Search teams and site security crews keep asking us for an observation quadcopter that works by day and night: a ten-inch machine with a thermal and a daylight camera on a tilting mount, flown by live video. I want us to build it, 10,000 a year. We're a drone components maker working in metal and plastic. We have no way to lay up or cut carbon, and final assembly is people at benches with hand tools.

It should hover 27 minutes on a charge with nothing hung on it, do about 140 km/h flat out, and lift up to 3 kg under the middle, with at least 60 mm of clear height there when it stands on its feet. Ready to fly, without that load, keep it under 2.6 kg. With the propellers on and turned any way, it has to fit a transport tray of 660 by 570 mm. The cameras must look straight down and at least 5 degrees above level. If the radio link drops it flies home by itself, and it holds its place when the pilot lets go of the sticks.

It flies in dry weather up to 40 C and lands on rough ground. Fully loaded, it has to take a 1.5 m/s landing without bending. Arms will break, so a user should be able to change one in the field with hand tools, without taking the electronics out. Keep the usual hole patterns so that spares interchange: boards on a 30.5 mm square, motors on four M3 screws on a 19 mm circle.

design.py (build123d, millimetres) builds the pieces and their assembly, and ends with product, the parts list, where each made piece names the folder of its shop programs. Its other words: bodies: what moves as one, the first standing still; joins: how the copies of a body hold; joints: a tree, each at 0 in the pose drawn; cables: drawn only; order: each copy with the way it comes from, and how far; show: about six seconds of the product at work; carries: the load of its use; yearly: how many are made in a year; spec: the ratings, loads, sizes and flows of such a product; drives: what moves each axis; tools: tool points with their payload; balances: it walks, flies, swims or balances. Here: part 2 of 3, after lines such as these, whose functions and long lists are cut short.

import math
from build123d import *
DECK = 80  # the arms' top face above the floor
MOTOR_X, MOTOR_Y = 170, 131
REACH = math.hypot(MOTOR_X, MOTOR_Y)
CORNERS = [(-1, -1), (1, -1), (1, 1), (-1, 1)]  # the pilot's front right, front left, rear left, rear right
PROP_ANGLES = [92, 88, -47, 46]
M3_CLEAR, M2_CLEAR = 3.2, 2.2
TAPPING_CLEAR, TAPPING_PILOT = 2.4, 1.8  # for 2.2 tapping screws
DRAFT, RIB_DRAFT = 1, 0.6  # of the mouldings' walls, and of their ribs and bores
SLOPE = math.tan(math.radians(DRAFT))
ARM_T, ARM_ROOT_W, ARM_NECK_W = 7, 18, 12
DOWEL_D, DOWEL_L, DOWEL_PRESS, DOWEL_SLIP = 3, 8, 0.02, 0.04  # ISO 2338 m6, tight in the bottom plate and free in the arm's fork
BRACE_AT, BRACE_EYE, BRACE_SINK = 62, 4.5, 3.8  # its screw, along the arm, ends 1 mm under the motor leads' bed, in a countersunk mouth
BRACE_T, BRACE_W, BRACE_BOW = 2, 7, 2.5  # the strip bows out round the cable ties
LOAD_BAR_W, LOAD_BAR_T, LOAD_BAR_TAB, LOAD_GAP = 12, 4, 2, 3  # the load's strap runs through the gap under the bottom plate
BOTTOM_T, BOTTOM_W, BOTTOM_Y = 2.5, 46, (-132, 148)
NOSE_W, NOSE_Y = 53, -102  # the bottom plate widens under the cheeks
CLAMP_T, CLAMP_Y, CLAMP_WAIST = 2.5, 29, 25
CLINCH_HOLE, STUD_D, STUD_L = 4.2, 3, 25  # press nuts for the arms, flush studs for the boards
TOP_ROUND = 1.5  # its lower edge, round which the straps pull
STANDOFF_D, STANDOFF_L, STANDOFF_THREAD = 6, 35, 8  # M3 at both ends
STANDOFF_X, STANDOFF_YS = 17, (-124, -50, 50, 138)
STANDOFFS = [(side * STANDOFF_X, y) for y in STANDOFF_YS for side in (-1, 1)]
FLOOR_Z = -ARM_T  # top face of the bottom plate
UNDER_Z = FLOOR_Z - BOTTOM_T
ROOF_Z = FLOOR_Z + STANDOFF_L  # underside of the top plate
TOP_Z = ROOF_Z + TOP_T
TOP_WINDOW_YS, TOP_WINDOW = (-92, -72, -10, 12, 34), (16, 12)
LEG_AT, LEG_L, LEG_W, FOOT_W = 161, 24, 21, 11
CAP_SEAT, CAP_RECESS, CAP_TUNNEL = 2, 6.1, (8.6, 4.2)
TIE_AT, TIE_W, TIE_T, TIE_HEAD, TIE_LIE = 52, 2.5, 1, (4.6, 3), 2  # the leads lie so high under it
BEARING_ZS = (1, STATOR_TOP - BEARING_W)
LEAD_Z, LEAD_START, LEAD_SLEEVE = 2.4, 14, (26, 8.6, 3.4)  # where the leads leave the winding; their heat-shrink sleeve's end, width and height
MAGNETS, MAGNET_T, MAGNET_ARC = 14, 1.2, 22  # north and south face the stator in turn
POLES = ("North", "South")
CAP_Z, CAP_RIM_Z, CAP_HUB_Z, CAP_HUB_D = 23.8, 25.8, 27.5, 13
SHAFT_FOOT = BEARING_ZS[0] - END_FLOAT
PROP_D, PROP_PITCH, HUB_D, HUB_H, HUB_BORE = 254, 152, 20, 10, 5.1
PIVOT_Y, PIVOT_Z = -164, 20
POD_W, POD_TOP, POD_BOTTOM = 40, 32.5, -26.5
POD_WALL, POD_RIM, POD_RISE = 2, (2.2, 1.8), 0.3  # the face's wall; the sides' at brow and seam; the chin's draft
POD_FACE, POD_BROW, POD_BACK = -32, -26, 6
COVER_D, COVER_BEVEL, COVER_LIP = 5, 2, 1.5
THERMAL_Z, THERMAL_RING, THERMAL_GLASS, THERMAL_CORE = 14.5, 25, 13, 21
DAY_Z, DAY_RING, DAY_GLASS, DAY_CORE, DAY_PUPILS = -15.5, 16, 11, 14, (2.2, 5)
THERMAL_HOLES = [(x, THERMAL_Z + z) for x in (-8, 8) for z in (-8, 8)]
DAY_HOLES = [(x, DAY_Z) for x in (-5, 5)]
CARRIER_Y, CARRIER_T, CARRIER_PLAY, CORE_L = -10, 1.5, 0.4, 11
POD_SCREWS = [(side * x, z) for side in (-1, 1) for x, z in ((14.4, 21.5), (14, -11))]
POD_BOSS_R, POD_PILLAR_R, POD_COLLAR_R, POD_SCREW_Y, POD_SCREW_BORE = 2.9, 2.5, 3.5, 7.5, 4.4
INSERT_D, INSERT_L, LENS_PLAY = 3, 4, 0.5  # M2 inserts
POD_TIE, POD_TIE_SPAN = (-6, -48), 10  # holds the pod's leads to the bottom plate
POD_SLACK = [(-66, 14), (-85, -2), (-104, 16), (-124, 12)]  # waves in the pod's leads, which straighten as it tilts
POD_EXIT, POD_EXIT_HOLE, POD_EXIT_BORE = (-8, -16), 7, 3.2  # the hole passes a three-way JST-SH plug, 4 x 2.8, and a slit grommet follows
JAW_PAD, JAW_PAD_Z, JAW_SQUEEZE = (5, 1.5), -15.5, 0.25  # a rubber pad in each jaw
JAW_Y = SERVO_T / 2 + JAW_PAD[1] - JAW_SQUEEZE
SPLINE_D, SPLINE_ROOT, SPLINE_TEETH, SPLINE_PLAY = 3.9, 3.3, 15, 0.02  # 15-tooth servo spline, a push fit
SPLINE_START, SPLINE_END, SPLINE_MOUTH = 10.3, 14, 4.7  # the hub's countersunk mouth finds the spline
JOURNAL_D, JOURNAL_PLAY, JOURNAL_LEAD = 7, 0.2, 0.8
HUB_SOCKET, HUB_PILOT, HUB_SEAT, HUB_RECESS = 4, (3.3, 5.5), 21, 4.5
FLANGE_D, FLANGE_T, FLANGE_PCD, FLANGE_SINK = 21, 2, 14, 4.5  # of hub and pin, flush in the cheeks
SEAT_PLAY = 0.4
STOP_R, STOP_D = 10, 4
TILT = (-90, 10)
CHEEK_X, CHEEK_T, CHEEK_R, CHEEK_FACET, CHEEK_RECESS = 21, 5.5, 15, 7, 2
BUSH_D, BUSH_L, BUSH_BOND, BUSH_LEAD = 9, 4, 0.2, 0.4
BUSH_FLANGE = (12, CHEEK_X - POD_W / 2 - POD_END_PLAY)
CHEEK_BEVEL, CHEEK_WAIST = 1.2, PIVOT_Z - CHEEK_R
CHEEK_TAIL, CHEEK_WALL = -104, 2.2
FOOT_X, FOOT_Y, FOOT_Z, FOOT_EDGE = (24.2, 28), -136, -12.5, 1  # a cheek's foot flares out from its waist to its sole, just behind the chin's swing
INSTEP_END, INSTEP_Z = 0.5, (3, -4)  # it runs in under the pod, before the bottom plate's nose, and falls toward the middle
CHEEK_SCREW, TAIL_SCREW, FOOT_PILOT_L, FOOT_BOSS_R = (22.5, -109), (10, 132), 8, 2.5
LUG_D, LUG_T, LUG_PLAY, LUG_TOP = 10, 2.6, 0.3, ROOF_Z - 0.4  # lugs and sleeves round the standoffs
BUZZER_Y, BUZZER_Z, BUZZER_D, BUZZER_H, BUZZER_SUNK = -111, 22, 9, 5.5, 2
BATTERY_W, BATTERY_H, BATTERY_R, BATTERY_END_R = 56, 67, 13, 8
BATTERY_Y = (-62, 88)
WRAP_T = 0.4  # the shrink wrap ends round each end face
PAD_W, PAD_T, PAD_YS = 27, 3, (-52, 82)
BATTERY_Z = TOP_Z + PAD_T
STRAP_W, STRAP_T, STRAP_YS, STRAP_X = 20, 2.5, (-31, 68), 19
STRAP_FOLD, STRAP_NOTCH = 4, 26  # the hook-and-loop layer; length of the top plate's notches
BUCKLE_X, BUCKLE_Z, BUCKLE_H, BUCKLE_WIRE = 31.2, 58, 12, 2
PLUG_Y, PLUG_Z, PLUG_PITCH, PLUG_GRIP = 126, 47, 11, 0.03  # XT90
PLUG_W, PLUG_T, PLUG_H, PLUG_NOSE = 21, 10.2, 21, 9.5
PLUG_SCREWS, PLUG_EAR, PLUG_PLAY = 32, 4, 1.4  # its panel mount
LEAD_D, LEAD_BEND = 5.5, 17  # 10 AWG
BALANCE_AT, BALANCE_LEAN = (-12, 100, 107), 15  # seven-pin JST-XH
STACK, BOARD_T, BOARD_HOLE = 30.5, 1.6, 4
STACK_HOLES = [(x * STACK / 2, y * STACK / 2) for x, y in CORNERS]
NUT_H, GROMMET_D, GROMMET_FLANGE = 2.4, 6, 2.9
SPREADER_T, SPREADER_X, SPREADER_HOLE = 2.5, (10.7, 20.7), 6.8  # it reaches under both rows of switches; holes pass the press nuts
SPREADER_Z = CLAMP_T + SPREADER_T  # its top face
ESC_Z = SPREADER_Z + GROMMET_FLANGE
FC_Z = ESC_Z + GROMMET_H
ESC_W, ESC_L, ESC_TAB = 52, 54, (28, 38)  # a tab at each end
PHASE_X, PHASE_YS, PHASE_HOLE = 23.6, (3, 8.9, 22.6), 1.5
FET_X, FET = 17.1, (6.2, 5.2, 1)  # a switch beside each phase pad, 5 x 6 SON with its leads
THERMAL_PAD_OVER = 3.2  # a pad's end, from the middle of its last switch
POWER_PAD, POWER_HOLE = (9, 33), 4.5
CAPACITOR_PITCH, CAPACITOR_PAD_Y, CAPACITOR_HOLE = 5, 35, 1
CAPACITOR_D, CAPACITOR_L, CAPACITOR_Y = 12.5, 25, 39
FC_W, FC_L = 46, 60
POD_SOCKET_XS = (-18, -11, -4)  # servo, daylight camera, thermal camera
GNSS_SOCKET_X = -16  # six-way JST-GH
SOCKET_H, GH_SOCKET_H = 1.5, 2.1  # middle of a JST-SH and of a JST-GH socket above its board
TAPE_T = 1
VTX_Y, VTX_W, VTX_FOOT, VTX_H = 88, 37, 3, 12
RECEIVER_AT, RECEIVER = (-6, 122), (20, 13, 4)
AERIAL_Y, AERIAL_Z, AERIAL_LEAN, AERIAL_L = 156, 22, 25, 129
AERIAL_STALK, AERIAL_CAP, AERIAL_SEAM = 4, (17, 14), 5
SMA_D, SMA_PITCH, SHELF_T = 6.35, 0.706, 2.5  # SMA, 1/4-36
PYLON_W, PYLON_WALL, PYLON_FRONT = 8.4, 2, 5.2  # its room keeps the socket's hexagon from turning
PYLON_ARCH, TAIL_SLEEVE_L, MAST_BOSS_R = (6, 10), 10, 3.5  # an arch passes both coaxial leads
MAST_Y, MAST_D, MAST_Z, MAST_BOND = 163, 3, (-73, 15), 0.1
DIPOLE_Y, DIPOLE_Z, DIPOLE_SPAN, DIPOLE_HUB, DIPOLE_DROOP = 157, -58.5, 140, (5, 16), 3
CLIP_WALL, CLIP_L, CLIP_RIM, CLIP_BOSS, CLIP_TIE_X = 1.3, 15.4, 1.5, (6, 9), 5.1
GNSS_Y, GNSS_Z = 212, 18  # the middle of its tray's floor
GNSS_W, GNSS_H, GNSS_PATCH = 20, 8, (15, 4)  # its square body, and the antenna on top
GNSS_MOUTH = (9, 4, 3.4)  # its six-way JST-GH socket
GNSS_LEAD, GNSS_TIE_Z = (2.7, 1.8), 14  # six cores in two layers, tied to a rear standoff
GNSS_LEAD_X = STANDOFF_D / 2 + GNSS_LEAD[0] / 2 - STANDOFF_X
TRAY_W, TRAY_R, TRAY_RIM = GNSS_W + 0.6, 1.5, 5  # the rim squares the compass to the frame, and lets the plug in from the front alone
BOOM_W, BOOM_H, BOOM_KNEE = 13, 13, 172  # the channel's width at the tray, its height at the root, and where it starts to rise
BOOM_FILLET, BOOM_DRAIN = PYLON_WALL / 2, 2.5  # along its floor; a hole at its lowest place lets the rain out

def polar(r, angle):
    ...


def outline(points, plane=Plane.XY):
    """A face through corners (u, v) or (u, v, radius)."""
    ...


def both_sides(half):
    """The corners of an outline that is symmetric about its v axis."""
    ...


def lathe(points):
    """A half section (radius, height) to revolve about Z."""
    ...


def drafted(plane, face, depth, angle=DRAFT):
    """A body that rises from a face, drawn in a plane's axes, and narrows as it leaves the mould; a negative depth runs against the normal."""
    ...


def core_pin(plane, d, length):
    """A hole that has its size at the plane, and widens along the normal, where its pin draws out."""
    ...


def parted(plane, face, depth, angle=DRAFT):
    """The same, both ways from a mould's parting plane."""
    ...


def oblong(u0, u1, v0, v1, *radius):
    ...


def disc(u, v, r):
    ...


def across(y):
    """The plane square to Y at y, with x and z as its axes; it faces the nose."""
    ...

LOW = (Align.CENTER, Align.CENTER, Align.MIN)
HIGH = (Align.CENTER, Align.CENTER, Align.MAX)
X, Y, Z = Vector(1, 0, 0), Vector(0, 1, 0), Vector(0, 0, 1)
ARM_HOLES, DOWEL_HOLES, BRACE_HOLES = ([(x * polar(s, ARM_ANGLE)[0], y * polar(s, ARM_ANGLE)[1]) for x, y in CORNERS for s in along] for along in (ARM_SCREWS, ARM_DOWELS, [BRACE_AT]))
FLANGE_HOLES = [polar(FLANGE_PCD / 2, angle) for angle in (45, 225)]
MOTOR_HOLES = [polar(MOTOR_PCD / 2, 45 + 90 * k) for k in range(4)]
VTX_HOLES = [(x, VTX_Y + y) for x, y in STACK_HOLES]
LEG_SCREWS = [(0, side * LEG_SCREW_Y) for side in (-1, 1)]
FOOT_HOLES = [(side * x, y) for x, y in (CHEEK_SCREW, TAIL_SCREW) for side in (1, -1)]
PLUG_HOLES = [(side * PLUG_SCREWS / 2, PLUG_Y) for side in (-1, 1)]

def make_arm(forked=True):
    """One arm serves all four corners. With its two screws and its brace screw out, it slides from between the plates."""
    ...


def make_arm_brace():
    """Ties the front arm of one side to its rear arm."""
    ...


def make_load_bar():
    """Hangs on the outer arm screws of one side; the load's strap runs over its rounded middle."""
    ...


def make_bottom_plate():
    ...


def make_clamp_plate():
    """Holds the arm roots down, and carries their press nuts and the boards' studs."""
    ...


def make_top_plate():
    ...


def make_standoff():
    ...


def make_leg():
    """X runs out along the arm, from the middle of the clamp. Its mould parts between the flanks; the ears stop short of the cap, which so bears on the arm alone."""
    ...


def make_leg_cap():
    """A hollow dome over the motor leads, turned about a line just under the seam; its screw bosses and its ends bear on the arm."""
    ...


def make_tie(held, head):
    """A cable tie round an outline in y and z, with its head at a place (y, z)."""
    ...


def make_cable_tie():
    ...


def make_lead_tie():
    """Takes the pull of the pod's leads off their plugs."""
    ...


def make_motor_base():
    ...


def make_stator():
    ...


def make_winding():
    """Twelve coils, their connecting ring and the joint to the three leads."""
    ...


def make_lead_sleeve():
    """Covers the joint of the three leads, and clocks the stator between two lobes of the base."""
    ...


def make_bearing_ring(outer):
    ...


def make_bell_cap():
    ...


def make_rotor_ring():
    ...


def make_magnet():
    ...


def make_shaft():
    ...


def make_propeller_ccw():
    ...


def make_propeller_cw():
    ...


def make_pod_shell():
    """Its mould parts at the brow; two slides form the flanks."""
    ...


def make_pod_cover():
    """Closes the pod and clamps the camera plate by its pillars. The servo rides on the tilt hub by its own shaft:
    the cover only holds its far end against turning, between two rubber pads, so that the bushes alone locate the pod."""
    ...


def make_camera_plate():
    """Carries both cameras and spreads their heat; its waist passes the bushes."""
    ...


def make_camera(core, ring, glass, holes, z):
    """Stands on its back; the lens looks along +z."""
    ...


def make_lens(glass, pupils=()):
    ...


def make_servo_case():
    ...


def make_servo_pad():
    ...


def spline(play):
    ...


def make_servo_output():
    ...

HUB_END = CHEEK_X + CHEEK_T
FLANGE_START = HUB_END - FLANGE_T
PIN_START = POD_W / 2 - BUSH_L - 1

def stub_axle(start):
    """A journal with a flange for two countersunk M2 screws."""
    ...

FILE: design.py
def make_tilt_hub():
    """The pod's axle and the servo's horn: it goes through cheek and bush onto the spline, and carries the servo."""
    with BuildPart() as hub:
        add(stub_axle(SPLINE_START))
        with Locations((0, 0, HUB_END)):
            CounterBoreHole(M2_CLEAR / 2, HUB_RECESS / 2, HUB_END - HUB_SEAT)
        with Locations(Plane((0, 0, SPLINE_START), z_dir=-Z)):
            CounterSinkHole(HUB_PILOT[0] / 2, SPLINE_MOUTH / 2, HUB_PILOT[1], 90)
        extrude(outline(spline(SPLINE_PLAY), Plane.XY.offset(SPLINE_START)), HUB_SOCKET, dir=Z, mode=Mode.SUBTRACT)
    return hub.part


def make_tilt_pin():
    return stub_axle(PIN_START)


def make_tilt_bush():
    r, seat, flange = JOURNAL_D / 2, BUSH_D / 2, BUSH_FLANGE[0] / 2
    with BuildPart() as bush:
        revolve(lathe([(r, -BUSH_L), (seat - BUSH_L * SLOPE, -BUSH_L), (seat, 0), (flange, 0), (flange, BUSH_FLANGE[1] - BUSH_LEAD), (flange - BUSH_LEAD, BUSH_FLANGE[1]),
                       (r, BUSH_FLANGE[1])]))
    return bush.part


def flare(inset=0.0):
    """The front view of a cheek's foot, or with an inset of the room inside it."""
    lean = (FOOT_X[1] - FOOT_X[0]) / (CHEEK_WAIST - FOOT_Z)
    return outline([(0, FOOT_Z - 1), (FOOT_X[1] + lean - inset, FOOT_Z - 1), (FOOT_X[0] - lean - inset, CHEEK_WAIST + 1), (0, CHEEK_WAIST + 1)], Plane.XZ)


def cheek_lug(z):
    """An eye round the front standoff, from a height upward."""
    y, r, end = STANDOFF_YS[0], LUG_D / 2, STANDOFF_X - LUG_D / 2
    with BuildPart(mode=Mode.PRIVATE) as lug:
        extrude(outline([(CHEEK_X, y - r - 0.4), (end, y - r + 0.3, r - 0.3), (end, y + r - 0.3, r - 0.3), (CHEEK_X, y + r + 0.4)], Plane.XY.offset(z)), LUG_T, dir=Z)
        add(drafted(Plane.YZ.offset(CHEEK_X), oblong(y - LUG_D, y + LUG_D, z, z + LUG_T), -LUG_D, RIB_DRAFT), mode=Mode.INTERSECT)
    return lug.part


def make_cheek(buzzer):
    """The pod's bracket on the +x side. Its foot stands on the bottom plate and wraps its nose; a screw and two lugs round a standoff hold it.
    It is cored out from the inside, where its mould parts."""
    inner, r, f = Plane.YZ.offset(CHEEK_X), CHEEK_R, CHEEK_FACET
    nose = [(PIVOT_Y + y, PIVOT_Z + z, 2) for y, z in ((f, r), (-f, r), (-r, f), (-r, -f), (-f, -r))]
    toe, heel = (FOOT_Y, FOOT_Z, FOOT_EDGE), BOTTOM_Y[0] - 0.5
    with BuildPart() as foot:
        add(drafted(inner, outline([(FOOT_Y, CHEEK_WAIST + 0.5), toe, (CHEEK_TAIL - 1, FOOT_Z), (CHEEK_TAIL - 1, CHEEK_WAIST + 0.5)]), 2 * CHEEK_T))
        extrude(flare(), PIVOT_Y, both=True, mode=Mode.INTERSECT)
    with BuildPart() as instep:
        add(drafted(inner, outline([(FOOT_Y, CHEEK_WAIST), toe, (heel, FOOT_Z), (heel, CHEEK_WAIST)]), INSTEP_END - CHEEK_X, RIB_DRAFT))
        extrude(outline([(0, FOOT_Z - 1), (CHEEK_X, FOOT_Z - 1), (CHEEK_X, INSTEP_Z[0]), (0, INSTEP_Z[1])], Plane.XZ), PIVOT_Y, both=True, mode=Mode.INTERSECT)
    with BuildPart() as cheek:
        add(drafted(inner, outline([*nose, (CHEEK_TAIL, CHEEK_WAIST), (CHEEK_TAIL, LUG_TOP, 2), (PIVOT_Y + 22, LUG_TOP, 6)]), CHEEK_T))
        chamfer(cheek.faces().sort_by(Axis.X)[-1].edges(), CHEEK_BEVEL)
        add([foot.part, instep.part, cheek_lug(FLOOR_Z - 0.1), cheek_lug(LUG_TOP - LUG_T)])
        add(drafted(Plane.XY.offset(FLOOR_Z), disc(*CHEEK_SCREW, FOOT_BOSS_R), FOOT_PILOT_L + 1.5, 2 * DRAFT))
        add(cheek_seat(), mode=Mode.SUBTRACT)
        add([cheek_hollow(), *cheek_pockets(buzzer)], mode=Mode.SUBTRACT)
        extrude(cheek_grooves(), CHEEK_RECESS, dir=X, mode=Mode.SUBTRACT)
        with Locations(Plane((HUB_END, PIVOT_Y, PIVOT_Z), Y, X)):
            CounterBoreHole((JOURNAL_D + SEAT_PLAY) / 2, (FLANGE_D + SEAT_PLAY) / 2, FLANGE_T, CHEEK_T)
            with Locations(*FLANGE_HOLES):  # for the flange's inserts
                Hole(INSERT_D / 2, CHEEK_T)
        if buzzer:
            with Locations(Plane((HUB_END, BUZZER_Y, BUZZER_Z), z_dir=X)):
                CounterBoreHole(1.5, BUZZER_D / 2 + 0.15, BUZZER_SUNK, CHEEK_T)
    return cheek.part


def cheek_seat():
    """Room for the bottom plate, the standoff and the screw."""
    with BuildPart(mode=Mode.PRIVATE) as seat:
        with Locations((CHEEK_X, BOTTOM_Y[0] - LUG_PLAY, FLOOR_Z)):
            Box(3 * LUG_D, NOSE_W, NOSE_W, align=(Align.CENTER, Align.MIN, Align.MAX))
        with Locations((*CHEEK_SCREW, FLOOR_Z)):
            Cylinder(TAPPING_PILOT / 2, FOOT_PILOT_L, align=LOW)
        with Locations((STANDOFF_X, STANDOFF_YS[0], FLOOR_Z)):
            Cylinder((STANDOFF_D + LUG_PLAY) / 2, STANDOFF_L, align=LOW)
    return seat.part


def cheek_hollow():
    """The pocket behind a foot's instep; its floor follows the flare."""
    with BuildPart(mode=Mode.PRIVATE) as hollow:
        add(drafted(Plane.YZ.offset(CHEEK_X), oblong(BOTTOM_Y[0], CHEEK_SCREW[1] - FOOT_BOSS_R - 0.5, FLOOR_Z + LUG_T + 0.5, CHEEK_WAIST - 1, 1), CHEEK_T))
        extrude(flare(CHEEK_WALL), PIVOT_Y, both=True, mode=Mode.INTERSECT)
    return hollow.part


def cheek_pockets(buzzer):
    """Either side of a rib."""
    rib, low, high, depth = BUZZER_Y - BUZZER_D / 2 - 1, CHEEK_WAIST + CHEEK_WALL, LUG_TOP - LUG_T - 0.5, CHEEK_T - CHEEK_WALL
    bays = ((PIVOT_Y + CHEEK_R + 1, rib - CHEEK_WALL, depth), (rib, CHEEK_TAIL - CHEEK_WALL, depth - buzzer * BUZZER_SUNK))
    return [drafted(Plane.YZ.offset(CHEEK_X), oblong(y0, y1, low, high, 1.5), deep) for y0, y1, deep in bays]


def cheek_grooves():
    """The stop groove with a funnel by which the pod's peg enters it from below, and an arc that cores out the rim."""
    slot = STOP_D / 2 + SEAT_PLAY
    with BuildSketch(Plane((CHEEK_X, PIVOT_Y, PIVOT_Z), Y, X), mode=Mode.PRIVATE) as grooves:
        add(outline(both_sides([(slot + 2.5, -CHEEK_R - 1), (slot, 2 - CHEEK_R), (slot, -STOP_R)])))
        SlotArc(Edge.make_circle(STOP_R, start_angle=270 - TILT[1] - 1, end_angle=270 - TILT[0] + 1), 2 * slot)
        SlotArc(Edge.make_circle(CHEEK_R - CHEEK_WALL - 1, start_angle=30, end_angle=230), 2)
    return grooves.sketch


def make_drive_cheek():
    return make_cheek(buzzer=False)


def make_idle_cheek():
    return make_cheek(buzzer=True).mirror(Plane.YZ)


# ---- Battery
def make_battery():
    with BuildPart() as pack:
        with BuildSketch(across(BATTERY_Y[1])):
            with Locations((0, BATTERY_Z + BATTERY_H / 2)):
                RectangleRounded(BATTERY_W, BATTERY_H, BATTERY_R)
        extrude(amount=BATTERY_Y[1] - BATTERY_Y[0])
        fillet([e for face in pack.faces().filter_by(Axis.Y) for e in face.edges()], BATTERY_END_R)
        for face in pack.faces().filter_by(Axis.Y):
            extrude(face, -WRAP_T, mode=Mode.SUBTRACT)
    return pack.part


def make_battery_lead():
    """The XT90 socket at the end of the pack's two soft leads."""
    with BuildPart() as socket:
        extrude(xt90(PLUG_Z, 0), PLUG_H, dir=Z)
        extrude(xt90(PLUG_Z, 1), PLUG_NOSE, dir=-Z)
    return socket.part


def xt90(z, less):
    w, t = PLUG_W / 2 - less, PLUG_T / 2 - less
    return outline([(-w, PLUG_Y - t), (w - 3, PLUG_Y - t), (w, PLUG_Y - t + 3), (w, PLUG_Y + t - 3), (w - 3, PLUG_Y + t), (-w, PLUG_Y + t)], Plane.XY.offset(z))


def make_power_plug():
    with BuildPart() as plug:
        extrude(xt90(PLUG_Z, 0), PLUG_H, dir=-Z)
        with BuildSketch(Plane.XY.offset(ROOF_Z)):
            with Locations((0, PLUG_Y)):
                SlotCenterToCenter(PLUG_SCREWS, 8)
            with Locations(*PLUG_HOLES):
                Circle(1.5, mode=Mode.SUBTRACT)  # M3
        extrude(amount=-PLUG_EAR)
        extrude(xt90(PLUG_Z, 1 + PLUG_GRIP), PLUG_NOSE + 0.5, dir=-Z, mode=Mode.SUBTRACT)
    return plug.part


def make_balance_lead():
    x, y, z = BALANCE_AT
    with BuildPart() as lead:
        with BuildLine() as way:
            FilletPolyline((x, BATTERY_Y[1] - WRAP_T, z - 19), (x, y, z - 19), (x, y, z + 1), radius=7)
        with BuildSketch(Plane(way.line @ 0, X, Y)):
            SlotOverall(11, 1.6)
        sweep(path=way.line)
        with Locations(Location((x, y, z + 2), (0, -BALANCE_LEAN, 0))):
            Box(17, 5, 8.5)
            with Locations((-6, -2.8, 0), (6, -2.8, 0)):  # its keys
                Box(1, 0.8, 8.5)
    return lead.part


def make_battery_pad():
    with BuildPart() as pad:
        with BuildSketch():
            with Locations((0, sum(PAD_YS) / 2)):
                RectangleRounded(PAD_W, PAD_YS[1] - PAD_YS[0], 4)
            with Locations(*[(0, y) for y in TOP_WINDOW_YS if y > PAD_YS[0]]):
                RectangleRounded(*TOP_WINDOW, 3, mode=Mode.SUBTRACT)
        extrude(amount=PAD_T)
    return pad.part


def make_strap():
    """Runs from the buckle under the top plate and round the pack, and folds back over itself."""
    w, top = BATTERY_W / 2, BATTERY_Z + BATTERY_H
    dx, dz = w - BATTERY_R - STRAP_X, BATTERY_Z + BATTERY_R - TOP_Z
    rise = math.tan(math.atan2(dz, dx) - math.asin(BATTERY_R / math.hypot(dx, dz)))
    held = outline(both_sides([(STRAP_X, ROOF_Z, TOP_ROUND), (STRAP_X, TOP_Z), (w, TOP_Z + (w - STRAP_X) * rise, BATTERY_R), (w, top, BATTERY_R)]))
    crown, bar = top + STRAP_T + STRAP_FOLD, BUCKLE_Z + BUCKLE_H / 2
    fold = outline([(-w - 2 * STRAP_T, bar - 2, 60), (-w - 1, BUCKLE_Z - 14), (-w + 1, bar), (BUCKLE_X + 3, bar), (w + 2 * STRAP_T, crown, 2 * BATTERY_R - 2), (-w - 2 * STRAP_T + 1, crown, 2 * BATTERY_R - 4)])
    with BuildPart() as strap:
        with BuildSketch(Plane.XZ):
            offset(held, STRAP_T)
            add(fold)
            add(held, mode=Mode.SUBTRACT)
            with Locations((BUCKLE_X, BUCKLE_Z)):
                Rectangle(12, BUCKLE_H, mode=Mode.SUBTRACT)
                with GridLocations(0, BUCKLE_H, 1, 2):
                    Circle(3)
                    Circle(BUCKLE_WIRE / 2, mode=Mode.SUBTRACT)
        extrude(amount=STRAP_W / 2, both=True)
    return strap.part


def make_buckle():
    with BuildPart() as buckle:
        with BuildSketch(Plane.YZ, mode=Mode.PRIVATE) as way:
            RectangleRounded(STRAP_W + 5, BUCKLE_H, 2)
        with BuildSketch(Plane((0, 0, BUCKLE_H / 2), z_dir=Y)):
            Circle(BUCKLE_WIRE / 2)
        sweep(path=way.sketch.wire())
    return buckle.part


def phase_pads(corner):
    return [(corner[0] * PHASE_X, corner[1] * y) for y in PHASE_YS]


def make_speed_controller():
    w, l = ESC_W / 2, ESC_L / 2
    with BuildPart() as board:
        end = [(w, l, 2), (ESC_TAB[0] / 2, l, 1.5), (ESC_TAB[0] / 2, ESC_TAB[1], 2)]
        extrude(outline(both_sides([*[(x, -y, r) for x, y, r in reversed(end)], *end])), BOARD_T, dir=Z)
        with Locations(*STACK_HOLES):
            Hole(BOARD_HOLE / 2)
        with Locations(*[pad for corner in CORNERS for pad in phase_pads(corner)]):
            Hole(PHASE_HOLE / 2)
        with Locations(POWER_PAD, (-POWER_PAD[0], POWER_PAD[1])):
            Hole(POWER_HOLE / 2)
        with Locations((CAPACITOR_PITCH / 2, CAPACITOR_PAD_Y), (-CAPACITOR_PITCH / 2, CAPACITOR_PAD_Y)):
            Hole(CAPACITOR_HOLE / 2)
    return board.part


def make_heat_spreader():
    """Leads the switches' heat into the clamp plate, and so into the arms and the bottom plate; the board's grommets stand on it."""
    with BuildPart() as spreader:
        with BuildSketch():
            RectangleRounded(2 * SPREADER_X[1], 2 * (PHASE_YS[2] + THERMAL_PAD_OVER + 0.5), 2)
        extrude(amount=SPREADER_T)
        with Locations(*ARM_HOLES[::2]):
            Hole(SPREADER_HOLE / 2)
        with Locations(*STACK_HOLES):
            Hole(M3_CLEAR / 2)
    return spreader.part


def make_thermal_pad(switches):
    """Soft gap filler as squeezed between spreader and board, with the dents that the switches press into it."""
    with BuildPart() as pad:
        with Locations((sum(SPREADER_X) / 2, 0)):
            Box(SPREADER_X[1] - SPREADER_X[0], 2 * (max(switches) + THERMAL_PAD_OVER), GROMMET_FLANGE, align=LOW)
        with Locations(*[(FET_X, y, GROMMET_FLANGE) for y in switches]):
            Box(*FET, align=HIGH, mode=Mode.SUBTRACT)
    return pad.part


def make_flight_controller():
    with BuildPart() as board:
        with BuildSketch():
            RectangleRounded(FC_W, FC_L, 2)
        extrude(amount=BOARD_T)
        with Locations(*STACK_HOLES):
            Hole(BOARD_HOLE / 2)
    return board.part


def make_grommet(bore, hole, flange, grip, lip):
    """The panel lies from z = 0 to grip."""
    with BuildPart() as grommet:
        revolve(lathe([(bore / 2, -lip), (flange / 2, -lip, 0.5), (flange / 2, 0), (hole / 2, 0), (hole / 2, grip), (flange / 2, grip), (flange / 2, grip + lip, 0.5), (bore / 2, grip + lip)]))
    return grommet.part


def make_capacitor():
    z = FLOOR_Z + TAPE_T + CAPACITOR_D / 2
    with BuildPart() as capacitor:
        with Locations(Plane((0, CAPACITOR_Y, z), z_dir=Y)):
            Cylinder(CAPACITOR_D / 2, CAPACITOR_L, align=LOW)
        fillet(capacitor.edges().filter_by(GeomType.CIRCLE), 0.8)
        for x in (-CAPACITOR_PITCH / 2, CAPACITOR_PITCH / 2):
            with BuildLine() as way:
                FilletPolyline((x, CAPACITOR_Y + 1, z), (x, CAPACITOR_PAD_Y, z), (x, CAPACITOR_PAD_Y, ESC_Z + BOARD_T + 1), radius=2)
            with BuildSketch(Plane(way.line @ 0, z_dir=Y)):
                Circle(0.4)
            sweep(path=way.line)
    return capacitor.part


def make_tape(w, l):
    with BuildPart() as tape:
        Box(w, l, TAPE_T, align=LOW)
    return tape.part


def make_transmitter():
    with BuildPart() as unit:
        with BuildSketch(Plane.XY.offset(VTX_FOOT)):
            RectangleRounded(VTX_W, VTX_W, 3)
        extrude(amount=VTX_H - VTX_FOOT)
        with Locations((0, 0, VTX_H)):
            with GridLocations(3.4, 0, 8, 1):
                Box(2, VTX_W, 3.5, align=HIGH, mode=Mode.SUBTRACT)
        with Locations(*STACK_HOLES):
            Cylinder(2.8, VTX_FOOT, align=LOW)
            Cylinder(1.5, 7, align=LOW, mode=Mode.SUBTRACT)  # M3
    return unit.part


def make_receiver():
    with BuildPart() as unit:
        Box(*RECEIVER, align=LOW)
        fillet(unit.edges().filter_by(Axis.X), 1)
    return unit.part


def make_buzzer():
    with BuildPart() as unit:
        Cylinder(BUZZER_D / 2, BUZZER_H, align=LOW)
        fillet(unit.edges().sort_by(Axis.Z)[-1], 1)
        with Locations((0, 0, BUZZER_H)):
            Hole(0.8, 1.5)
    return unit.part


# ---- Antennas
SHELF = Location((0, AERIAL_Y, AERIAL_Z), (-AERIAL_LEAN, 0, 0))

def pylon(wall):
    """The tail's room, or with a wall its outside: the top is the socket's shelf, and the front leans with the antenna."""
    w, back, tall = PYLON_W / 2 + wall, MAST_Y - MAST_BOSS_R, AERIAL_Z - FLOOR_Z
    flank = w + tall * math.tan(math.radians(RIB_DRAFT))
    rear = [(flank, back + wall / 2, 2), (MAST_BOSS_R - 1, MAST_Y + MAST_BOSS_R, 2)] if wall else [(flank, back + 0.2, 1)]
    with BuildPart(mode=Mode.PRIVATE) as body:
        add(drafted(Plane.XY.offset(FLOOR_Z), outline(both_sides([(flank, TAIL_SCREW[1]), *rear])), STANDOFF_L, RIB_DRAFT))
        with Locations(SHELF * Pos(0, -PYLON_FRONT - wall, 0 if wall else -SHELF_T)):
            Box(4 * w, 2 * tall, 2 * tall, align=(Align.CENTER, Align.MIN, Align.MAX), mode=Mode.INTERSECT)
    return body.part


def pylon_arch():
    w, h = PYLON_ARCH
    return drafted(Plane.XY.offset(FLOOR_Z), oblong(-w / 2, w / 2, TAIL_SCREW[1], STANDOFF_YS[3] + w), h, 3 * DRAFT)


def boom_side(lift=0.0):
    """The boom from the side, or with a lift the room above its floor."""
    front, low, top = GNSS_Y - TRAY_W / 2 - PYLON_WALL, GNSS_Z - PYLON_WALL, GNSS_Z + TRAY_RIM
    ahead, end = lift * math.tan(math.atan2(low - FLOOR_Z, front - BOOM_KNEE) / 2), GNSS_Y + 2 * TRAY_W
    return [(MAST_Y, FLOOR_Z + lift), (BOOM_KNEE - ahead, FLOOR_Z + lift, 4 - lift), (front - ahead, low + lift, 2 + lift), (end, low + lift),
            (end, top + lift), (front - PYLON_WALL, top + lift), (MAST_Y, FLOOR_Z + BOOM_H + lift)]


def boom(wall):
    """The room in the channel that rises from the pylon's back to the GNSS receiver's tray, or with a wall its outside."""
    w, r = TRAY_W / 2 + wall, TRAY_R + wall / 2
    root = (MAST_BOSS_R + 0.6, MAST_Y) if wall else (MAST_BOSS_R - 1, MAST_Y + MAST_BOSS_R, r)
    plan = outline(both_sides([root, (BOOM_W / 2 + wall, GNSS_Y - w, BOOM_FILLET), (w, GNSS_Y - w, r), (w, GNSS_Y + w, r)]))
    start, depth = (FLOOR_Z, STANDOFF_L) if wall else (GNSS_Z + TRAY_RIM + 1, -STANDOFF_L)
    with BuildPart(mode=Mode.PRIVATE) as body:
        add(drafted(Plane.XY.offset(start), plan, depth, RIB_DRAFT))
        extrude(outline(boom_side(PYLON_WALL - wall), Plane.YZ), TRAY_W, both=True, mode=Mode.INTERSECT)
        if not wall:
            floor = [f for f in body.faces() if f.normal_at().Z < -0.5]
            fillet([e for e in body.edges() if sum(any(e.is_same(k) for k in f.edges()) for f in floor) == 1], BOOM_FILLET)
    return body.part


def tail_bores():
    """For the standoffs, the screws and the mast."""
    return [*[core_pin(Plane((x, y, FLOOR_Z + TAIL_SLEEVE_L), z_dir=-Z), STANDOFF_D + LUG_PLAY, TAIL_SLEEVE_L) for x, y in STANDOFFS[-2:]],
            *[Solid.make_cylinder(TAPPING_PILOT / 2, FOOT_PILOT_L, Plane((x, y, FLOOR_Z))) for x, y in FOOT_HOLES[2:]],
            core_pin(Plane((0, MAST_Y, MAST_Z[1]), z_dir=-Z), MAST_D + MAST_BOND, MAST_Z[1] - FLOOR_Z)]


def make_tail_holder():
    """A hollow pylon, screwed down round the rear standoffs; carries the SMA socket, the mast and, on a boom, the GNSS receiver."""
    floor, yoke, web = Plane.XY.offset(FLOOR_Z), STANDOFF_YS[3] + STANDOFF_D / 2, PYLON_WALL / 2 + 0.1
    with BuildPart() as holder:
        add(pylon(PYLON_WALL))
        add(drafted(floor, oblong(-STANDOFF_X, STANDOFF_X, yoke - web, yoke + web), TAIL_SLEEVE_L - 1))
        add([drafted(floor, disc(x, y, LUG_D / 2 + 0.2), TAIL_SLEEVE_L) for x, y in STANDOFFS[-2:]])
        for x, boss in FOOT_HOLES[2:]:
            add([drafted(floor, disc(x, boss, FOOT_BOSS_R), FOOT_PILOT_L + 1.5), drafted(floor, oblong(x - web, x + web, boss, yoke), FOOT_PILOT_L)])
        add(boom(PYLON_WALL))
        add([pylon(0), pylon_arch(), boom(0), *tail_bores()], mode=Mode.SUBTRACT)
        with Locations((0, (MAST_Y + MAST_BOSS_R + BOOM_KNEE) / 2, FLOOR_Z)):
            Hole(BOOM_DRAIN / 2, 2 * PYLON_WALL)
        with Locations(SHELF):
            Hole((SMA_D + LUG_PLAY) / 2, SHELF_T + 0.1)
    return holder.part


def make_gnss_receiver():
    """Its socket faces the nose."""
    patch, tall = GNSS_PATCH
    with BuildPart() as unit:
        with BuildSketch():
            RectangleRounded(GNSS_W, GNSS_W, 2)
        extrude(amount=GNSS_H)
        with BuildSketch(Plane.XY.offset(GNSS_H)):
            RectangleRounded(patch, patch, 1.5)
        extrude(amount=tall)
        with Locations((0, -GNSS_W / 2, GNSS_H / 2)):
            Box(*GNSS_MOUTH, align=(Align.CENTER, Align.MIN, Align.CENTER), mode=Mode.SUBTRACT)
    return unit.part


def make_gnss_tie():
    """Round a standoff and the lead beside it."""
    r, (wide, thick) = STANDOFF_D / 2, GNSS_LEAD
    return make_tie(outline(both_sides([(r, -r, r - 0.1), (r, r / 2, r), (thick / 2, r + wide)])), (0, r + wide + TIE_HEAD[1] / 2))


def make_sma_socket():
    with BuildPart() as socket:
        with BuildSketch(Plane.XY.offset(-SHELF_T)):
            RegularPolygon(4, 6, major_radius=False, rotation=30)
        extrude(amount=-2)
        revolve(lathe([(0, -SHELF_T - 7), (1.8, -SHELF_T - 7), (1.8, -SHELF_T - 1), (SMA_D / 2, -SHELF_T - 1), (SMA_D / 2, 7.5), (0, 7.5)]))
    return socket.part


def make_video_antenna():
    (cap, tall), stalk = AERIAL_CAP, AERIAL_STALK / 2
    with BuildPart() as aerial:
        with BuildSketch(Plane.XY.offset(3)):
            RegularPolygon(4, 6, major_radius=False)
        extrude(amount=8)
        revolve(lathe([(0, 10), (3, 10), (3, 20), (stalk, 23), (stalk, AERIAL_L - tall), (cap / 2, AERIAL_L - tall, 1.5), (cap / 2 - 1.5, AERIAL_L, 4), (0, AERIAL_L)]))
        Cylinder(SMA_D / 2, 7.5, align=LOW, mode=Mode.SUBTRACT)
        low, wall = AERIAL_L - tall, cap / 2 - 1.5 * AERIAL_SEAM / tall
        revolve(lathe([(wall - 0.3, low + AERIAL_SEAM), (cap, low + AERIAL_SEAM), (cap, low + AERIAL_SEAM + 0.5), (wall - 0.3, low + AERIAL_SEAM + 0.5)]), mode=Mode.SUBTRACT)  # the lid's seam
        revolve(lathe([(stalk + 1, low), (cap / 2 - 2, low), (cap / 2 - 2.5, low + 1), (stalk + 1, low + 1)]), mode=Mode.SUBTRACT)
    return aerial.part


def make_mast():
    """Nylon, so that it bends aside on rough ground."""
    with BuildPart() as mast:
        Cylinder(MAST_D / 2, MAST_Z[1] - MAST_Z[0], align=LOW)
    return mast.part


def clip_section(*above):
    """The cradle's outside, and what lies in it."""
    r = DIPOLE_HUB[0] / 2 + CLIP_WALL
    return outline(both_sides([(r, -r, r - 0.1), (r, CLIP_RIM), *above]))


def make_dipole_clip():
    """Origin on the antenna's axis; its hub is bedded in a cradle in front of the mast, and two ties shut it in."""
    r, y, (d, tall) = DIPOLE_HUB[0] / 2, MAST_Y - DIPOLE_Y, CLIP_BOSS
    with BuildPart() as clip:
        extrude(Plane.YZ * clip_section(), CLIP_L, both=True)
        add(parted(Plane.XY, oblong(-CLIP_L / 2, CLIP_L / 2, -y, y), tall), mode=Mode.INTERSECT)
        add(parted(Plane.XY, disc(0, y, d / 2), tall / 2))
        with BuildSketch(Plane.YZ):
            with Locations((0, r)):
                SlotOverall(4 * r + MAST_BOND, 2 * r + MAST_BOND, rotation=90)
        extrude(amount=CLIP_L, both=True, mode=Mode.SUBTRACT)
        with Locations((0, y, tall / 2)):
            CounterSinkHole((MAST_D + MAST_BOND) / 2, MAST_D / 2 + 0.5, counter_sink_angle=90)
    return clip.part


def make_antenna_tie():
    return make_tie(clip_section((1, DIPOLE_HUB[0] / 2)), (0, (DIPOLE_HUB[0] + TIE_HEAD[1]) / 2))


def make_control_antenna():
    (d, l), half = DIPOLE_HUB, DIPOLE_SPAN / 2
    with BuildPart() as aerial:
        with Locations(Plane.YZ):
            Cylinder(d / 2, l)
        Cylinder(1.5, d, align=LOW)
        for side in (-1, 1):
            along = Plane((0, 0, 0), z_dir=(side * half, 0, -DIPOLE_DROOP))
            whisker = [(0, l / 2 - 1), (0.8, l / 2 - 1), (0.8, half - 12), (1.4, half - 11), (1.4, half, 1), (0, half)]
            revolve(along * lathe(whisker), Axis((0, 0, 0), along.z_dir))
    return aerial.part


# ---- Standard parts
def make_screw(kind, d, length):
    head, tall, key = {("button", 3): (5.7, 1.65, 2), ("cap", 3): (5.5, 3, 2.5), ("pan", 2): (4, 1.6, 0), ("pan", 2.2): (4.2, 1.8, 0), ("pan", 2.9): (5.5, 2.4, 0)}[kind, d]
    tip = [(d / 10, -length), (d / 2, 0.8 * d - length)] if d in (2.2, 2.9) else [(d * 0.38, -length), (d / 2, d * 0.12 - length)]
    with BuildPart() as screw:
        with BuildSketch(Plane.XZ):
            with BuildLine():
                rim = {"button": 0.25, "cap": tall - 0.3, "pan": 0.7}[kind]
                crown = {"button": 1.25, "cap": head / 2 - 0.3, "pan": 1.2}[kind]
                Polyline((crown, tall), (0, tall), (0, -length), *tip, (d / 2, 0), (head / 2, 0), (head / 2, rim))
                SagittaArc((crown, tall), (head / 2, rim), 0.08 if kind == "cap" else 0.18)
            make_face()
        revolve()
        with BuildSketch(Plane.XY.offset(tall)):
            if key:
                RegularPolygon(key / 2, 6, major_radius=False)
            else:
                Rectangle(2, 0.5)
                Rectangle(0.5, 2)
        extrude(amount=-0.55 * tall, mode=Mode.SUBTRACT)
    return screw.part


def make_countersunk_screw(length):
    """ISO 10642, M2."""
    head = FLANGE_SINK / 2 - 0.01
    with BuildPart() as screw:
        revolve(lathe([(0, 0), (0, -length), (0.8, -length), (1, 0.2 - length), (1, 1 - head), (head, 0)]))
        with BuildSketch():
            RegularPolygon(0.65, 6, major_radius=False)
        extrude(amount=-0.85, mode=Mode.SUBTRACT)
    return screw.part


def make_stud():
    """Self-clinching, M3; its head sinks flush into the plate"""
    with BuildPart() as stud:
        Cylinder(STUD_D / 2, STUD_L, align=LOW)
        chamfer(stud.edges().sort_by(Axis.Z)[-1], 0.35)
    return stud.part


def make_dowel():
    with BuildPart() as dowel:
        Cylinder(DOWEL_D / 2, DOWEL_L, align=LOW)
        chamfer(dowel.edges().filter_by(GeomType.CIRCLE), 0.3)
    return dowel.part


def make_nut(d, flats, tall, collar=0.0, flange=0.0):
    with BuildPart() as nut:
        with BuildSketch():
            RegularPolygon(flats / 2, 6, major_radius=False)
        extrude(amount=tall)
        if collar:
            revolve(lathe([(0, tall), (flats * 0.47, tall), (flats * 0.47, tall + collar, 0.7), (0, tall + collar)]))
        if flange:
            revolve(lathe([(0, 0), (flange / 2, 0), (flange / 2, 0.8), (flats * 0.47, 1.7), (0, 1.7)]))
        Hole(d / 2)
    return nut.part


def make_clinch_nut():
    with BuildPart() as nut:
        revolve(lathe([(1.5, -0.9), (CLINCH_HOLE / 2, -0.9), (CLINCH_HOLE / 2, 0), (3.15, 0), (3.15, 1.5), (1.5, 1.5)]))
    return nut.part


def make_ring(bore, outside, z0, z1):
    with BuildPart() as ring:
        revolve(lathe([(bore / 2, z0), (outside / 2, z0), (outside / 2, z1), (bore / 2, z1)]))
    return ring.part


# ---- Places
AIR = Pos(0, 0, DECK)
OVER = Rot(180, 0, 0)
ARMS = [AIR * Rot(0, 0, math.degrees(math.atan2(y * MOTOR_Y, x * MOTOR_X))) for x, y in CORNERS]
MOTORS = [arm * Pos(REACH, 0, 0) for arm in ARMS]
LEGS = [arm * Pos(LEG_AT, 0, 0) for arm in ARMS]
BELLS = [AIR * Pos(x * MOTOR_X, y * MOTOR_Y, 0) * Rot(0, 0, angle) for (x, y), angle in zip(CORNERS, PROP_ANGLES)]
PROPS = [bell * Pos(0, 0, CAP_HUB_Z) for bell in BELLS]
POD = AIR * Pos(0, PIVOT_Y, PIVOT_Z)
TO_RIGHT, TO_LEFT, TO_NOSE, TO_TAIL = Rot(0, 90, 0), Rot(0, -90, 0), Rot(90, 0, 0), Rot(-90, 0, 0)
POD_SIDES = [(1, TO_RIGHT), (-1, TO_LEFT)]
WASHER_T, PROP_NUT = 0.5, (5, 8, 4.7, 1.5, 11.8)

if __name__ == "__main__":
    arm, standoff, leg, leg_cap, tie = make_arm(), make_standoff(), make_leg(), make_leg_cap(), make_cable_tie()
    base, stator, winding, bell_cap, rotor_ring, magnet, shaft = make_motor_base(), make_stator(), make_winding(), make_bell_cap(), make_rotor_ring(), make_magnet(), make_shaft()
    outer_ring, inner_ring, ccw, cw = make_bearing_ring(True), make_bearing_ring(False), make_propeller_ccw(), make_propeller_cw()
    button = {length: make_screw("button", 3, length) for length in (6, 8, 12, 14, 16)}
    pan = {length: make_screw("pan", 2, length) for length in (4, 12, 20)}
    washer, insert, clinch = make_ring(3.2, 7, 0, WASHER_T), make_ring(2, INSERT_D, -INSERT_L, 0), make_clinch_nut()
    lock_nut, prop_nut = make_nut(3, 5.5, NUT_H, 1.6), make_nut(*PROP_NUT)
    strap, buckle, foot_screw, leg_screw = make_strap(), make_buckle(), make_screw("pan", 2.2, 9.5), make_screw("pan", 2.9, 9.5)
    grommet = make_grommet(3, BOARD_HOLE, GROMMET_D, BOARD_T, GROMMET_FLANGE)
    dowel, brace, bush, antenna_tie = make_dowel(), make_arm_brace(), make_tilt_bush(), make_antenna_tie()
    stud, long_pad, short_pad = make_stud(), make_thermal_pad([side * y for y in PHASE_YS[:2] for side in (-1, 1)]), make_thermal_pad([0])
    lead_sleeve, servo_pad, load_bar = make_lead_sleeve(), make_servo_pad(), make_load_bar()
    short_insert, flange_screw = make_ring(2, INSERT_D, -3, 0), make_countersunk_screw(5)
    assembly = Compound(children=[
        AIR * Pos(0, 0, UNDER_Z) * make_bottom_plate(),  # Bottom plate-1
        AIR * make_clamp_plate(),  # Clamp plate-1
        AIR * Pos(0, 0, ROOF_Z) * make_top_plate(),  # Top plate-1
        *[at * arm for at in ARMS],  # Arm
        *[AIR * Pos(x, y, UNDER_Z) * dowel for x, y in DOWEL_HOLES],  # Arm dowel
        *[AIR * Rot(0, 0, angle) * Pos(BRACE_HOLES[2][0], 0, FLOOR_Z - BRACE_T) * brace for angle in (0, 180)],  # Arm brace
        *[AIR * Pos(x, y, FLOOR_Z - BRACE_T) * OVER * button[8] for x, y in BRACE_HOLES],  # Brace screw
        *[AIR * Pos(x, y, CLAMP_T) * clinch for x, y in ARM_HOLES[::2] + ARM_HOLES[1::2]],  # Press nut
        *[AIR * Pos(x, y, UNDER_Z) * OVER * button[14] for x, y in ARM_HOLES[::2]],  # Arm screw
        *[AIR * Pos(side * ARM_HOLES[5][0], 0, UNDER_Z) * load_bar for side in (-1, 1)],  # Load bar
        *[AIR * Pos(x, y, UNDER_Z - LOAD_BAR_TAB) * OVER * button[16] for x, y in ARM_HOLES[1::2]],  # Long arm screw
        *[AIR * Pos(x, y, FLOOR_Z) * standoff for x, y in STANDOFFS],  # Standoff
        *[AIR * Pos(x, y, UNDER_Z) * OVER * button[8] for x, y in STANDOFFS],  # Bottom screw
        *[AIR * Pos(x, y, TOP_Z) * button[8] for x, y in STANDOFFS],  # Top screw
        *[at * leg for at in LEGS],  # Leg
        *[at * leg_cap for at in LEGS],  # Leg cap
        *[at * Pos(x, y, CAP_SEAT) * leg_screw for at in LEGS for x, y in LEG_SCREWS],  # Leg screw
        *[at * Pos(TIE_AT, 0, 0) * tie for at in ARMS],  # Cable tie
        *[at * base for at in MOTORS],  # Motor base
        *[at * Pos(x, y, -ARM_T - WASHER_T) * washer for at in MOTORS for x, y in MOTOR_HOLES],  # Motor washer
        *[at * Pos(x, y, -ARM_T - WASHER_T) * OVER * button[12] for at in MOTORS for x, y in MOTOR_HOLES],  # Motor screw
        *[at * stator for at in MOTORS],  # Stator
        *[at * winding for at in MOTORS],  # Winding
        *[at * lead_sleeve for at in MOTORS],  # Lead sleeve
        *[at * Pos(0, 0, z) * outer_ring for at in MOTORS for z in BEARING_ZS],  # Bearing outer ring
        *[at * Pos(0, 0, z) * inner_ring for at in MOTORS for z in BEARING_ZS],  # Bearing inner ring
        *[at * shaft for at in MOTORS],  # Motor shaft
        *[at * bell_cap for at in BELLS],  # Bell cap
        *[at * rotor_ring for at in MOTORS],  # Rotor ring
        *[at * Rot(0, 0, 360 / MAGNETS * k) * magnet for at in BELLS for k in range(0, MAGNETS, 2)],  # North magnet
        *[at * Rot(0, 0, 360 / MAGNETS * k) * magnet for at in BELLS for k in range(1, MAGNETS, 2)],  # South magnet
        *[at * Pos(0, 0, SHAFT_FOOT - WASHER_T) * washer for at in MOTORS],  # Shaft washer
        *[at * Pos(0, 0, SHAFT_FOOT - WASHER_T) * OVER * button[6] for at in MOTORS],  # Shaft screw
        *[at * ccw for at in PROPS[0::2]],  # Propeller CCW
        *[at * cw for at in PROPS[1::2]],  # Propeller CW
        *[at * Pos(0, 0, HUB_H) * prop_nut for at in PROPS],  # Propeller nut
        *[AIR * Pos(x, y, 0) * stud for x, y in STACK_HOLES],  # Stack stud
        AIR * Pos(0, 0, CLAMP_T) * make_heat_spreader(),  # Heat spreader-1
        *[AIR * Rot(0, 0, angle) * Pos(0, 0, SPREADER_Z) * long_pad for angle in (0, 180)],  # Long thermal pad
        *[AIR * Rot(0, 0, angle) * Pos(0, side * PHASE_YS[2], SPREADER_Z) * short_pad for angle in (0, 180) for side in (-1, 1)],  # Short thermal pad
        *[AIR * Pos(x, y, z) * grommet for z in (ESC_Z, FC_Z) for x, y in STACK_HOLES],  # Board grommet
        *[AIR * Pos(x, y, FC_Z + BOARD_T + GROMMET_FLANGE) * lock_nut for x, y in STACK_HOLES],  # Stack nut
        AIR * Pos(0, 0, ESC_Z) * make_speed_controller(),  # Speed controller-1
        AIR * Pos(0, 0, FC_Z) * make_flight_controller(),  # Flight controller-1
        AIR * make_capacitor(),  # Capacitor-1
        AIR * Pos(0, CAPACITOR_Y + CAPACITOR_L / 2, FLOOR_Z) * make_tape(10, CAPACITOR_L - 5),  # Capacitor tape-1
        AIR * Pos(0, VTX_Y, FLOOR_Z) * make_transmitter(),  # Video transmitter-1
        *[AIR * Pos(x, y, UNDER_Z) * OVER * button[8] for x, y in VTX_HOLES],  # Transmitter screw
        AIR * Pos(*RECEIVER_AT, FLOOR_Z) * make_tape(RECEIVER[0] - 2, RECEIVER[1] - 2),  # Receiver tape-1
        AIR * Pos(*RECEIVER_AT, FLOOR_Z + TAPE_T) * make_receiver(),  # Receiver-1
        AIR * make_tail_holder(),  # Tail holder-1
        AIR * Pos(0, GNSS_Y, GNSS_Z) * make_tape(GNSS_W - 2, GNSS_W - 2),  # GNSS tape-1
        AIR * Pos(0, GNSS_Y, GNSS_Z + TAPE_T) * make_gnss_receiver(),  # GNSS and compass-1
        AIR * Pos(*STANDOFFS[-2], GNSS_TIE_Z) * TO_RIGHT * make_gnss_tie(),  # GNSS tie-1
        AIR * SHELF * make_sma_socket(),  # SMA socket-1
        AIR * SHELF * make_nut(SMA_D, 8, 2),  # SMA nut-1
        AIR * SHELF * make_video_antenna(),  # Video antenna-1
        AIR * Pos(0, MAST_Y, MAST_Z[0]) * make_mast(),  # Mast-1
        AIR * Pos(0, DIPOLE_Y, DIPOLE_Z) * make_dipole_clip(),  # Dipole clip-1
        AIR * Pos(0, DIPOLE_Y, DIPOLE_Z) * make_control_antenna(),  # Control antenna-1
        *[AIR * Pos(side * CLIP_TIE_X, DIPOLE_Y, DIPOLE_Z) * antenna_tie for side in (-1, 1)],  # Antenna tie
        AIR * make_drive_cheek(),  # Drive cheek-1
        AIR * make_idle_cheek(),  # Idle cheek-1
        *[AIR * Pos(x, y, UNDER_Z) * OVER * foot_screw for x, y in FOOT_HOLES],  # Foot screw
        AIR * Pos(BUZZER_SUNK - CHEEK_X - CHEEK_T, BUZZER_Y, BUZZER_Z) * TO_LEFT * make_buzzer(),  # Buzzer-1
        POD * make_pod_shell(),  # Pod shell-1
        POD * make_pod_cover(),  # Pod cover-1
        POD * Pos(0, CARRIER_Y + CARRIER_T, 0) * TO_NOSE * make_camera_plate(),  # Camera plate-1
        POD * Pos(0, CARRIER_Y, THERMAL_Z) * TO_NOSE * make_camera(THERMAL_CORE, THERMAL_RING, THERMAL_GLASS, THERMAL_HOLES, THERMAL_Z),  # Thermal camera-1
        POD * Pos(0, POD_FACE + 3.4, THERMAL_Z) * TO_NOSE * make_lens(THERMAL_GLASS),  # Thermal lens-1
        POD * Pos(0, CARRIER_Y, DAY_Z) * TO_NOSE * make_camera(DAY_CORE, DAY_RING, DAY_GLASS, DAY_HOLES, DAY_Z),  # Daylight camera-1
        POD * Pos(0, POD_FACE + 3.4, DAY_Z) * TO_NOSE * make_lens(DAY_GLASS, DAY_PUPILS),  # Daylight lens-1
        *[POD * Pos(x, CARRIER_Y + CARRIER_T, z) * TO_TAIL * pan[4] for x, z in THERMAL_HOLES + DAY_HOLES],  # Camera screw
        *[POD * Pos(x, CARRIER_Y, z) * TO_TAIL * insert for x, z in POD_SCREWS],  # Pod insert
        *[POD * Pos(x, POD_SCREW_Y, z) * TO_TAIL * pan[20] for x, z in POD_SCREWS],  # Pod screw
        POD * Pos(POD_EXIT[0], POD_BACK + COVER_D - POD_WALL, POD_EXIT[1]) * TO_TAIL * make_grommet(POD_EXIT_BORE, POD_EXIT_HOLE, POD_EXIT_HOLE + 2, POD_WALL, 1),  # Pod grommet-1
        POD * make_servo_case(),  # Servo case-1
        POD * TO_RIGHT * Rot(0, 0, 90) * make_servo_output(),  # Servo output-1
        *[POD * Pos(0, side * JAW_Y, JAW_PAD_Z) * way * servo_pad for side, way in ((1, TO_TAIL), (-1, TO_NOSE))],  # Servo pad
        *[POD * way * Pos(0, 0, POD_W / 2) * bush for _, way in POD_SIDES],  # Tilt bush
        POD * TO_RIGHT * Rot(0, 0, 90) * make_tilt_hub(),  # Tilt hub-1
        POD * TO_LEFT * make_tilt_pin(),  # Tilt pin-1
        POD * TO_RIGHT * Pos(0, 0, HUB_SEAT) * pan[12],  # Hub screw-1
        *[POD * Pos(side * FLANGE_START, y, z) * way * short_insert for side, way in POD_SIDES for y, z in FLANGE_HOLES],  # Cheek insert
        *[POD * Pos(side * HUB_END, y, z) * way * flange_screw for side, way in POD_SIDES for y, z in FLANGE_HOLES],  # Flange screw
        AIR * Pos(*POD_TIE, 0) * Rot(0, 0, 90) * make_lead_tie(),  # Lead tie-1
        AIR * Pos(0, 0, TOP_Z) * make_battery_pad(),  # Battery pad-1
        AIR * make_battery(),  # Battery-1
        AIR * make_battery_lead(),  # Battery lead-1
        AIR * make_balance_lead(),  # Balance lead-1
        AIR * make_power_plug(),  # Power plug-1
        *[AIR * Pos(x, y, TOP_Z) * button[6] for x, y in PLUG_HOLES],  # Plug screw
        *[AIR * Pos(0, y, 0) * strap for y in STRAP_YS],  # Strap
        *[AIR * Pos(BUCKLE_X, y, BUCKLE_Z) * buckle for y in STRAP_YS],  # Buckle
    ])

# ---- The product
def made(folder, material, finish):
    return {"folder": folder, "material": material, "finish": finish}


def unit(name, finish, material, grams, **more):
    return {"bought": name, "finish": finish, "material": material, "grams": grams, **more}


def black(name):
    return {"bought": name, "finish": "blackened steel"}


def thread(male, d, pitch, start, end):
    return {"male": male, "d": d, "pitch": pitch, "from": list(start), "to": list(end)}


def copies(name, count, group=0):
    return [f"{name}-{group * count + k + 1}" for k in range(count)]


def put(names, way=None, travel=30, **more):
    names = [names] if isinstance(names, str) else names
    return {"put": names, "from": list(way), "travel": travel, **more} if way is not None else {"put": names, **more}


def spot(place, point):
    return [round(v, 3) for v in (place * Pos(point)).position]


def run(body, place, *stations):
    """Points of a cable, each with its heading, in the coordinates of a place."""
    return [[body, spot(place, point), [round(v, 3) for v in (Vector(spot(place, heading)) - place.position).normalized()]] for point, heading in stations]


def cable(d, finish, *runs):
    return {"d": d, "finish": finish, "through": [station for part in runs for station in part]}


def ribbon(cores, d, finish, *runs):
    """Cores side by side."""
    stations, sides = [station for part in runs for station in part], [X]
    for _, _, heading in stations:
        flat = Z.cross(Vector(heading))
        flat = flat.normalized() if flat.length > 0.2 else sides[-1]
        sides.append(flat * math.copysign(1, flat.dot(sides[-1]) + 1e-6))
    return [cable(d, finish, [[body, spot(Pos(side * d * (k - (cores - 1) / 2)), point), heading] for (body, point, heading), side in zip(stations, sides[1:])]) for k in range(cores)]


def motor_lead(k, wire):
    """Along the arm, over the clamp plate and onto its pad under the speed controller."""
    (x, y), under = CORNERS[k], ESC_Z - 1.25
    t, (pad_x, pad_y) = (wire - 1) * 2.5 * x * y, phase_pads(CORNERS[k])[wire]
    bend = [((pad_x + (7.5 - 1.5 * wire) * x, pad_y + 8.5 * y, under - 0.2), (-0.35 * x, -y, 0))] if wire < 2 else []
    return cable(2.4, "#303032 rubber",
                 run("frame", ARMS[k], ((REACH - LEAD_START, t, LEAD_Z), -X), ((REACH - LEAD_SLEEVE[0], t, LEAD_Z), -X), ((LEG_AT + 15, t, 1.9), -X), ((LEG_AT - 15, t, 1.9), -X),
                     ((BRACE_AT + 30, t, 2.6), -X), ((BRACE_AT, t, 2.4), -X), ((TIE_AT, t, TIE_LIE), -X), ((TIE_AT - 9, t, 4.3), (-1, 0, 0.35))),
                 run("frame", AIR, *bend, ((pad_x, pad_y, under), (-x, -y * 0.6, 0))))


def pack_lead(side, finish):
    """Arches from the pack to its socket, with slack to plug it in last and to pull it by hand."""
    x, top = side * PLUG_PITCH / 2, PLUG_Z + PLUG_H
    arch = [((x, PLUG_Y - LEAD_BEND * (1 - u), top + LEAD_BEND * v), (0, v, -u)) for u, v in (polar(1, angle) for angle in (180, 135, 90, 45, 0))]
    return cable(LEAD_D, finish, run("frame", AIR, ((x, BATTERY_Y[1] - WRAP_T, top - 18), (0, 0.5, 1)), *arch))


def battery_lead(side, finish):
    x, z = side * PLUG_PITCH / 2, ESC_Z + BOARD_T + LEAD_D / 2
    bend = [((x, PLUG_Y - LEAD_BEND * (1 - u), PLUG_Z - PLUG_H - LEAD_BEND * v), (0, -v, -u)) for u, v in (polar(1, angle) for angle in (0, 45, 90))]
    return cable(LEAD_D, finish, run("frame", AIR, *bend, ((side * POWER_PAD[0], POWER_PAD[1] + 8, z), -Y), ((side * POWER_PAD[0], POWER_PAD[1], z), -Y)))


def pod_lead(k, dz, *inside):
    """From its own socket on the flight controller, under the tie, and in slack waves through the front bay and the pod's grommet."""
    x, (exit_x, exit_z), back = POD_TIE[0] + 2.5 * (k - 1), POD_EXIT, POD_BACK + COVER_D
    down = [(((POD_SOCKET_XS[k] + x) / 2, POD_TIE[1] + 8, 12), (x - POD_SOCKET_XS[k], -5, -20)), ((x, POD_TIE[1] + 7, -2), -Z), *[((x, POD_TIE[1] + dy, FLOOR_Z + 0.4), -Y) for dy in (2, -2)]]
    return ribbon(3, 0.7, "black rubber",
                  run("frame", AIR, ((POD_SOCKET_XS[k], -FC_L / 2, FC_SOCKET_Z), -Y), *down, *[((x, y, z), -Y) for y, z in POD_SLACK]),
                  run("pod", POD, ((exit_x, back + 5, exit_z + dz), -Y), ((exit_x, back - 3.5, exit_z + dz), -Y), *inside))

def gnss_lead(layer):
    """Three of its six cores: inside the standoffs, down the rear one under the tie, past the pylon and up the boom."""
    x, y, socket, d = GNSS_LEAD_X, STANDOFF_YS[3], GNSS_Z + TAPE_T + GNSS_H / 2, GNSS_LEAD[1] / 2
    way = [((GNSS_SOCKET_X, FC_L / 2, FC_Z + BOARD_T + GH_SOCKET_H), Y), ((x + 0.3, STANDOFF_YS[2] - 3, 22.5), Y), ((x - 2, VTX_Y, 21), Y),
           ((x, y - 6, GNSS_TIE_Z + 7), Y), *[((x, y, GNSS_TIE_Z + dz), -Z) for dz in (1, -1)], ((x, y + 6, GNSS_TIE_Z - 7), Y), ((-9, MAST_Y + 6, 15), (0.3, 1, 0.5)),
           ((0, GNSS_Y - GNSS_W, socket), Y), ((0, GNSS_Y - GNSS_W / 2 + GNSS_MOUTH[1], socket), Y)]
    return ribbon(3, d, "black rubber", run("frame", AIR, *[(Vector(point) + X.cross(Vector(heading)).normalized() * layer * d / 2, heading) for point, heading in way]))


def magnets(k, poles=POLES):
    return [name for pole in poles for name in copies(f"{pole} magnet", MAGNETS // 2, k)]


def motor_steps(k):
    """The north magnets go into every second seat, the south ones between them, and a pole finder checks the ring.
    The finished bell is balanced to G6.3 with putty inside its skirt, which is left undrawn"""
    n, (low_outer, high_outer), (low_inner, high_inner) = k + 1, copies("Bearing outer ring", 2, k), copies("Bearing inner ring", 2, k)
    bell = [put(f"Bell cap-{n}"), put(f"Motor shaft-{n}", -Z), put(f"Rotor ring-{n}", -Z), *[put(magnets(k, [pole]), -Z) for pole in POLES]]
    return {"group": f"motor {n}", "steps": [
        put(f"Motor base-{n}"), put([low_outer, low_inner], -Z), put([high_outer, high_inner], Z), put([f"Stator-{n}", f"Winding-{n}", f"Lead sleeve-{n}"], Z),
        {"group": f"bell {n}", "steps": bell}, put(f"@bell {n}", Z, 40), put(f"Shaft washer-{n}", -Z), put(f"Shaft screw-{n}", -Z)]}


FC_SOCKET_Z, ESC_SOCKET_Z = FC_Z + BOARD_T + SOCKET_H, ESC_Z + BOARD_T + SOCKET_H
AERIAL_WAY = Vector(0, *polar(1, 90 - AERIAL_LEAN))
THERMAL_PADS = [*copies("Long thermal pad", 2), *copies("Short thermal pad", 4)]
PROP_NAMES = ["Propeller CCW-1", "Propeller CW-1", "Propeller CCW-2", "Propeller CW-2"]
LOCKED = [("Shaft screw", "Motor shaft", 4, 1), ("Motor screw", "Motor base", 16, 4), ("Arm screw", "Press nut", 4, 1), ("Brace screw", "Arm", 4, 1), ("Bottom screw", "Standoff", 8, 1), ("Top screw", "Standoff", 8, 1),
          ("Transmitter screw", "Video transmitter", 4, 4), ("Plug screw", "Power plug", 2, 2),
          ("Pod screw", "Pod insert", 4, 1), ("Hub screw", "Servo output", 1, 1), ("Flange screw", "Cheek insert", 4, 1)]  # screw, what it runs in, how many, how many in each
CARBON, NYLON, ANODISED, FRAME = "#38383a plastic", "#48484b plastic", "#3a3a3d paint", "dark grey anodised aluminium"
STATOR_UNIT, SERVO_UNIT, STRAP_UNIT = "wound stator 3115, 12 slots, 900 rpm/V, 25 V 45 A", "micro servo 8 mm, 5 V 0.2 N m, with potentiometer", "battery strap 20 x 400, hook and loop, with steel buckle"
# Tabless cells. As in all flight packs, nothing in it can switch off in the air: the flight controller watches it, and the charger balances it
BATTERY_UNIT = "lithium-ion battery 6S2P 21700, 21.6 V 10000 mAh, 120 A, 180 A for 10 s, with balance lead"
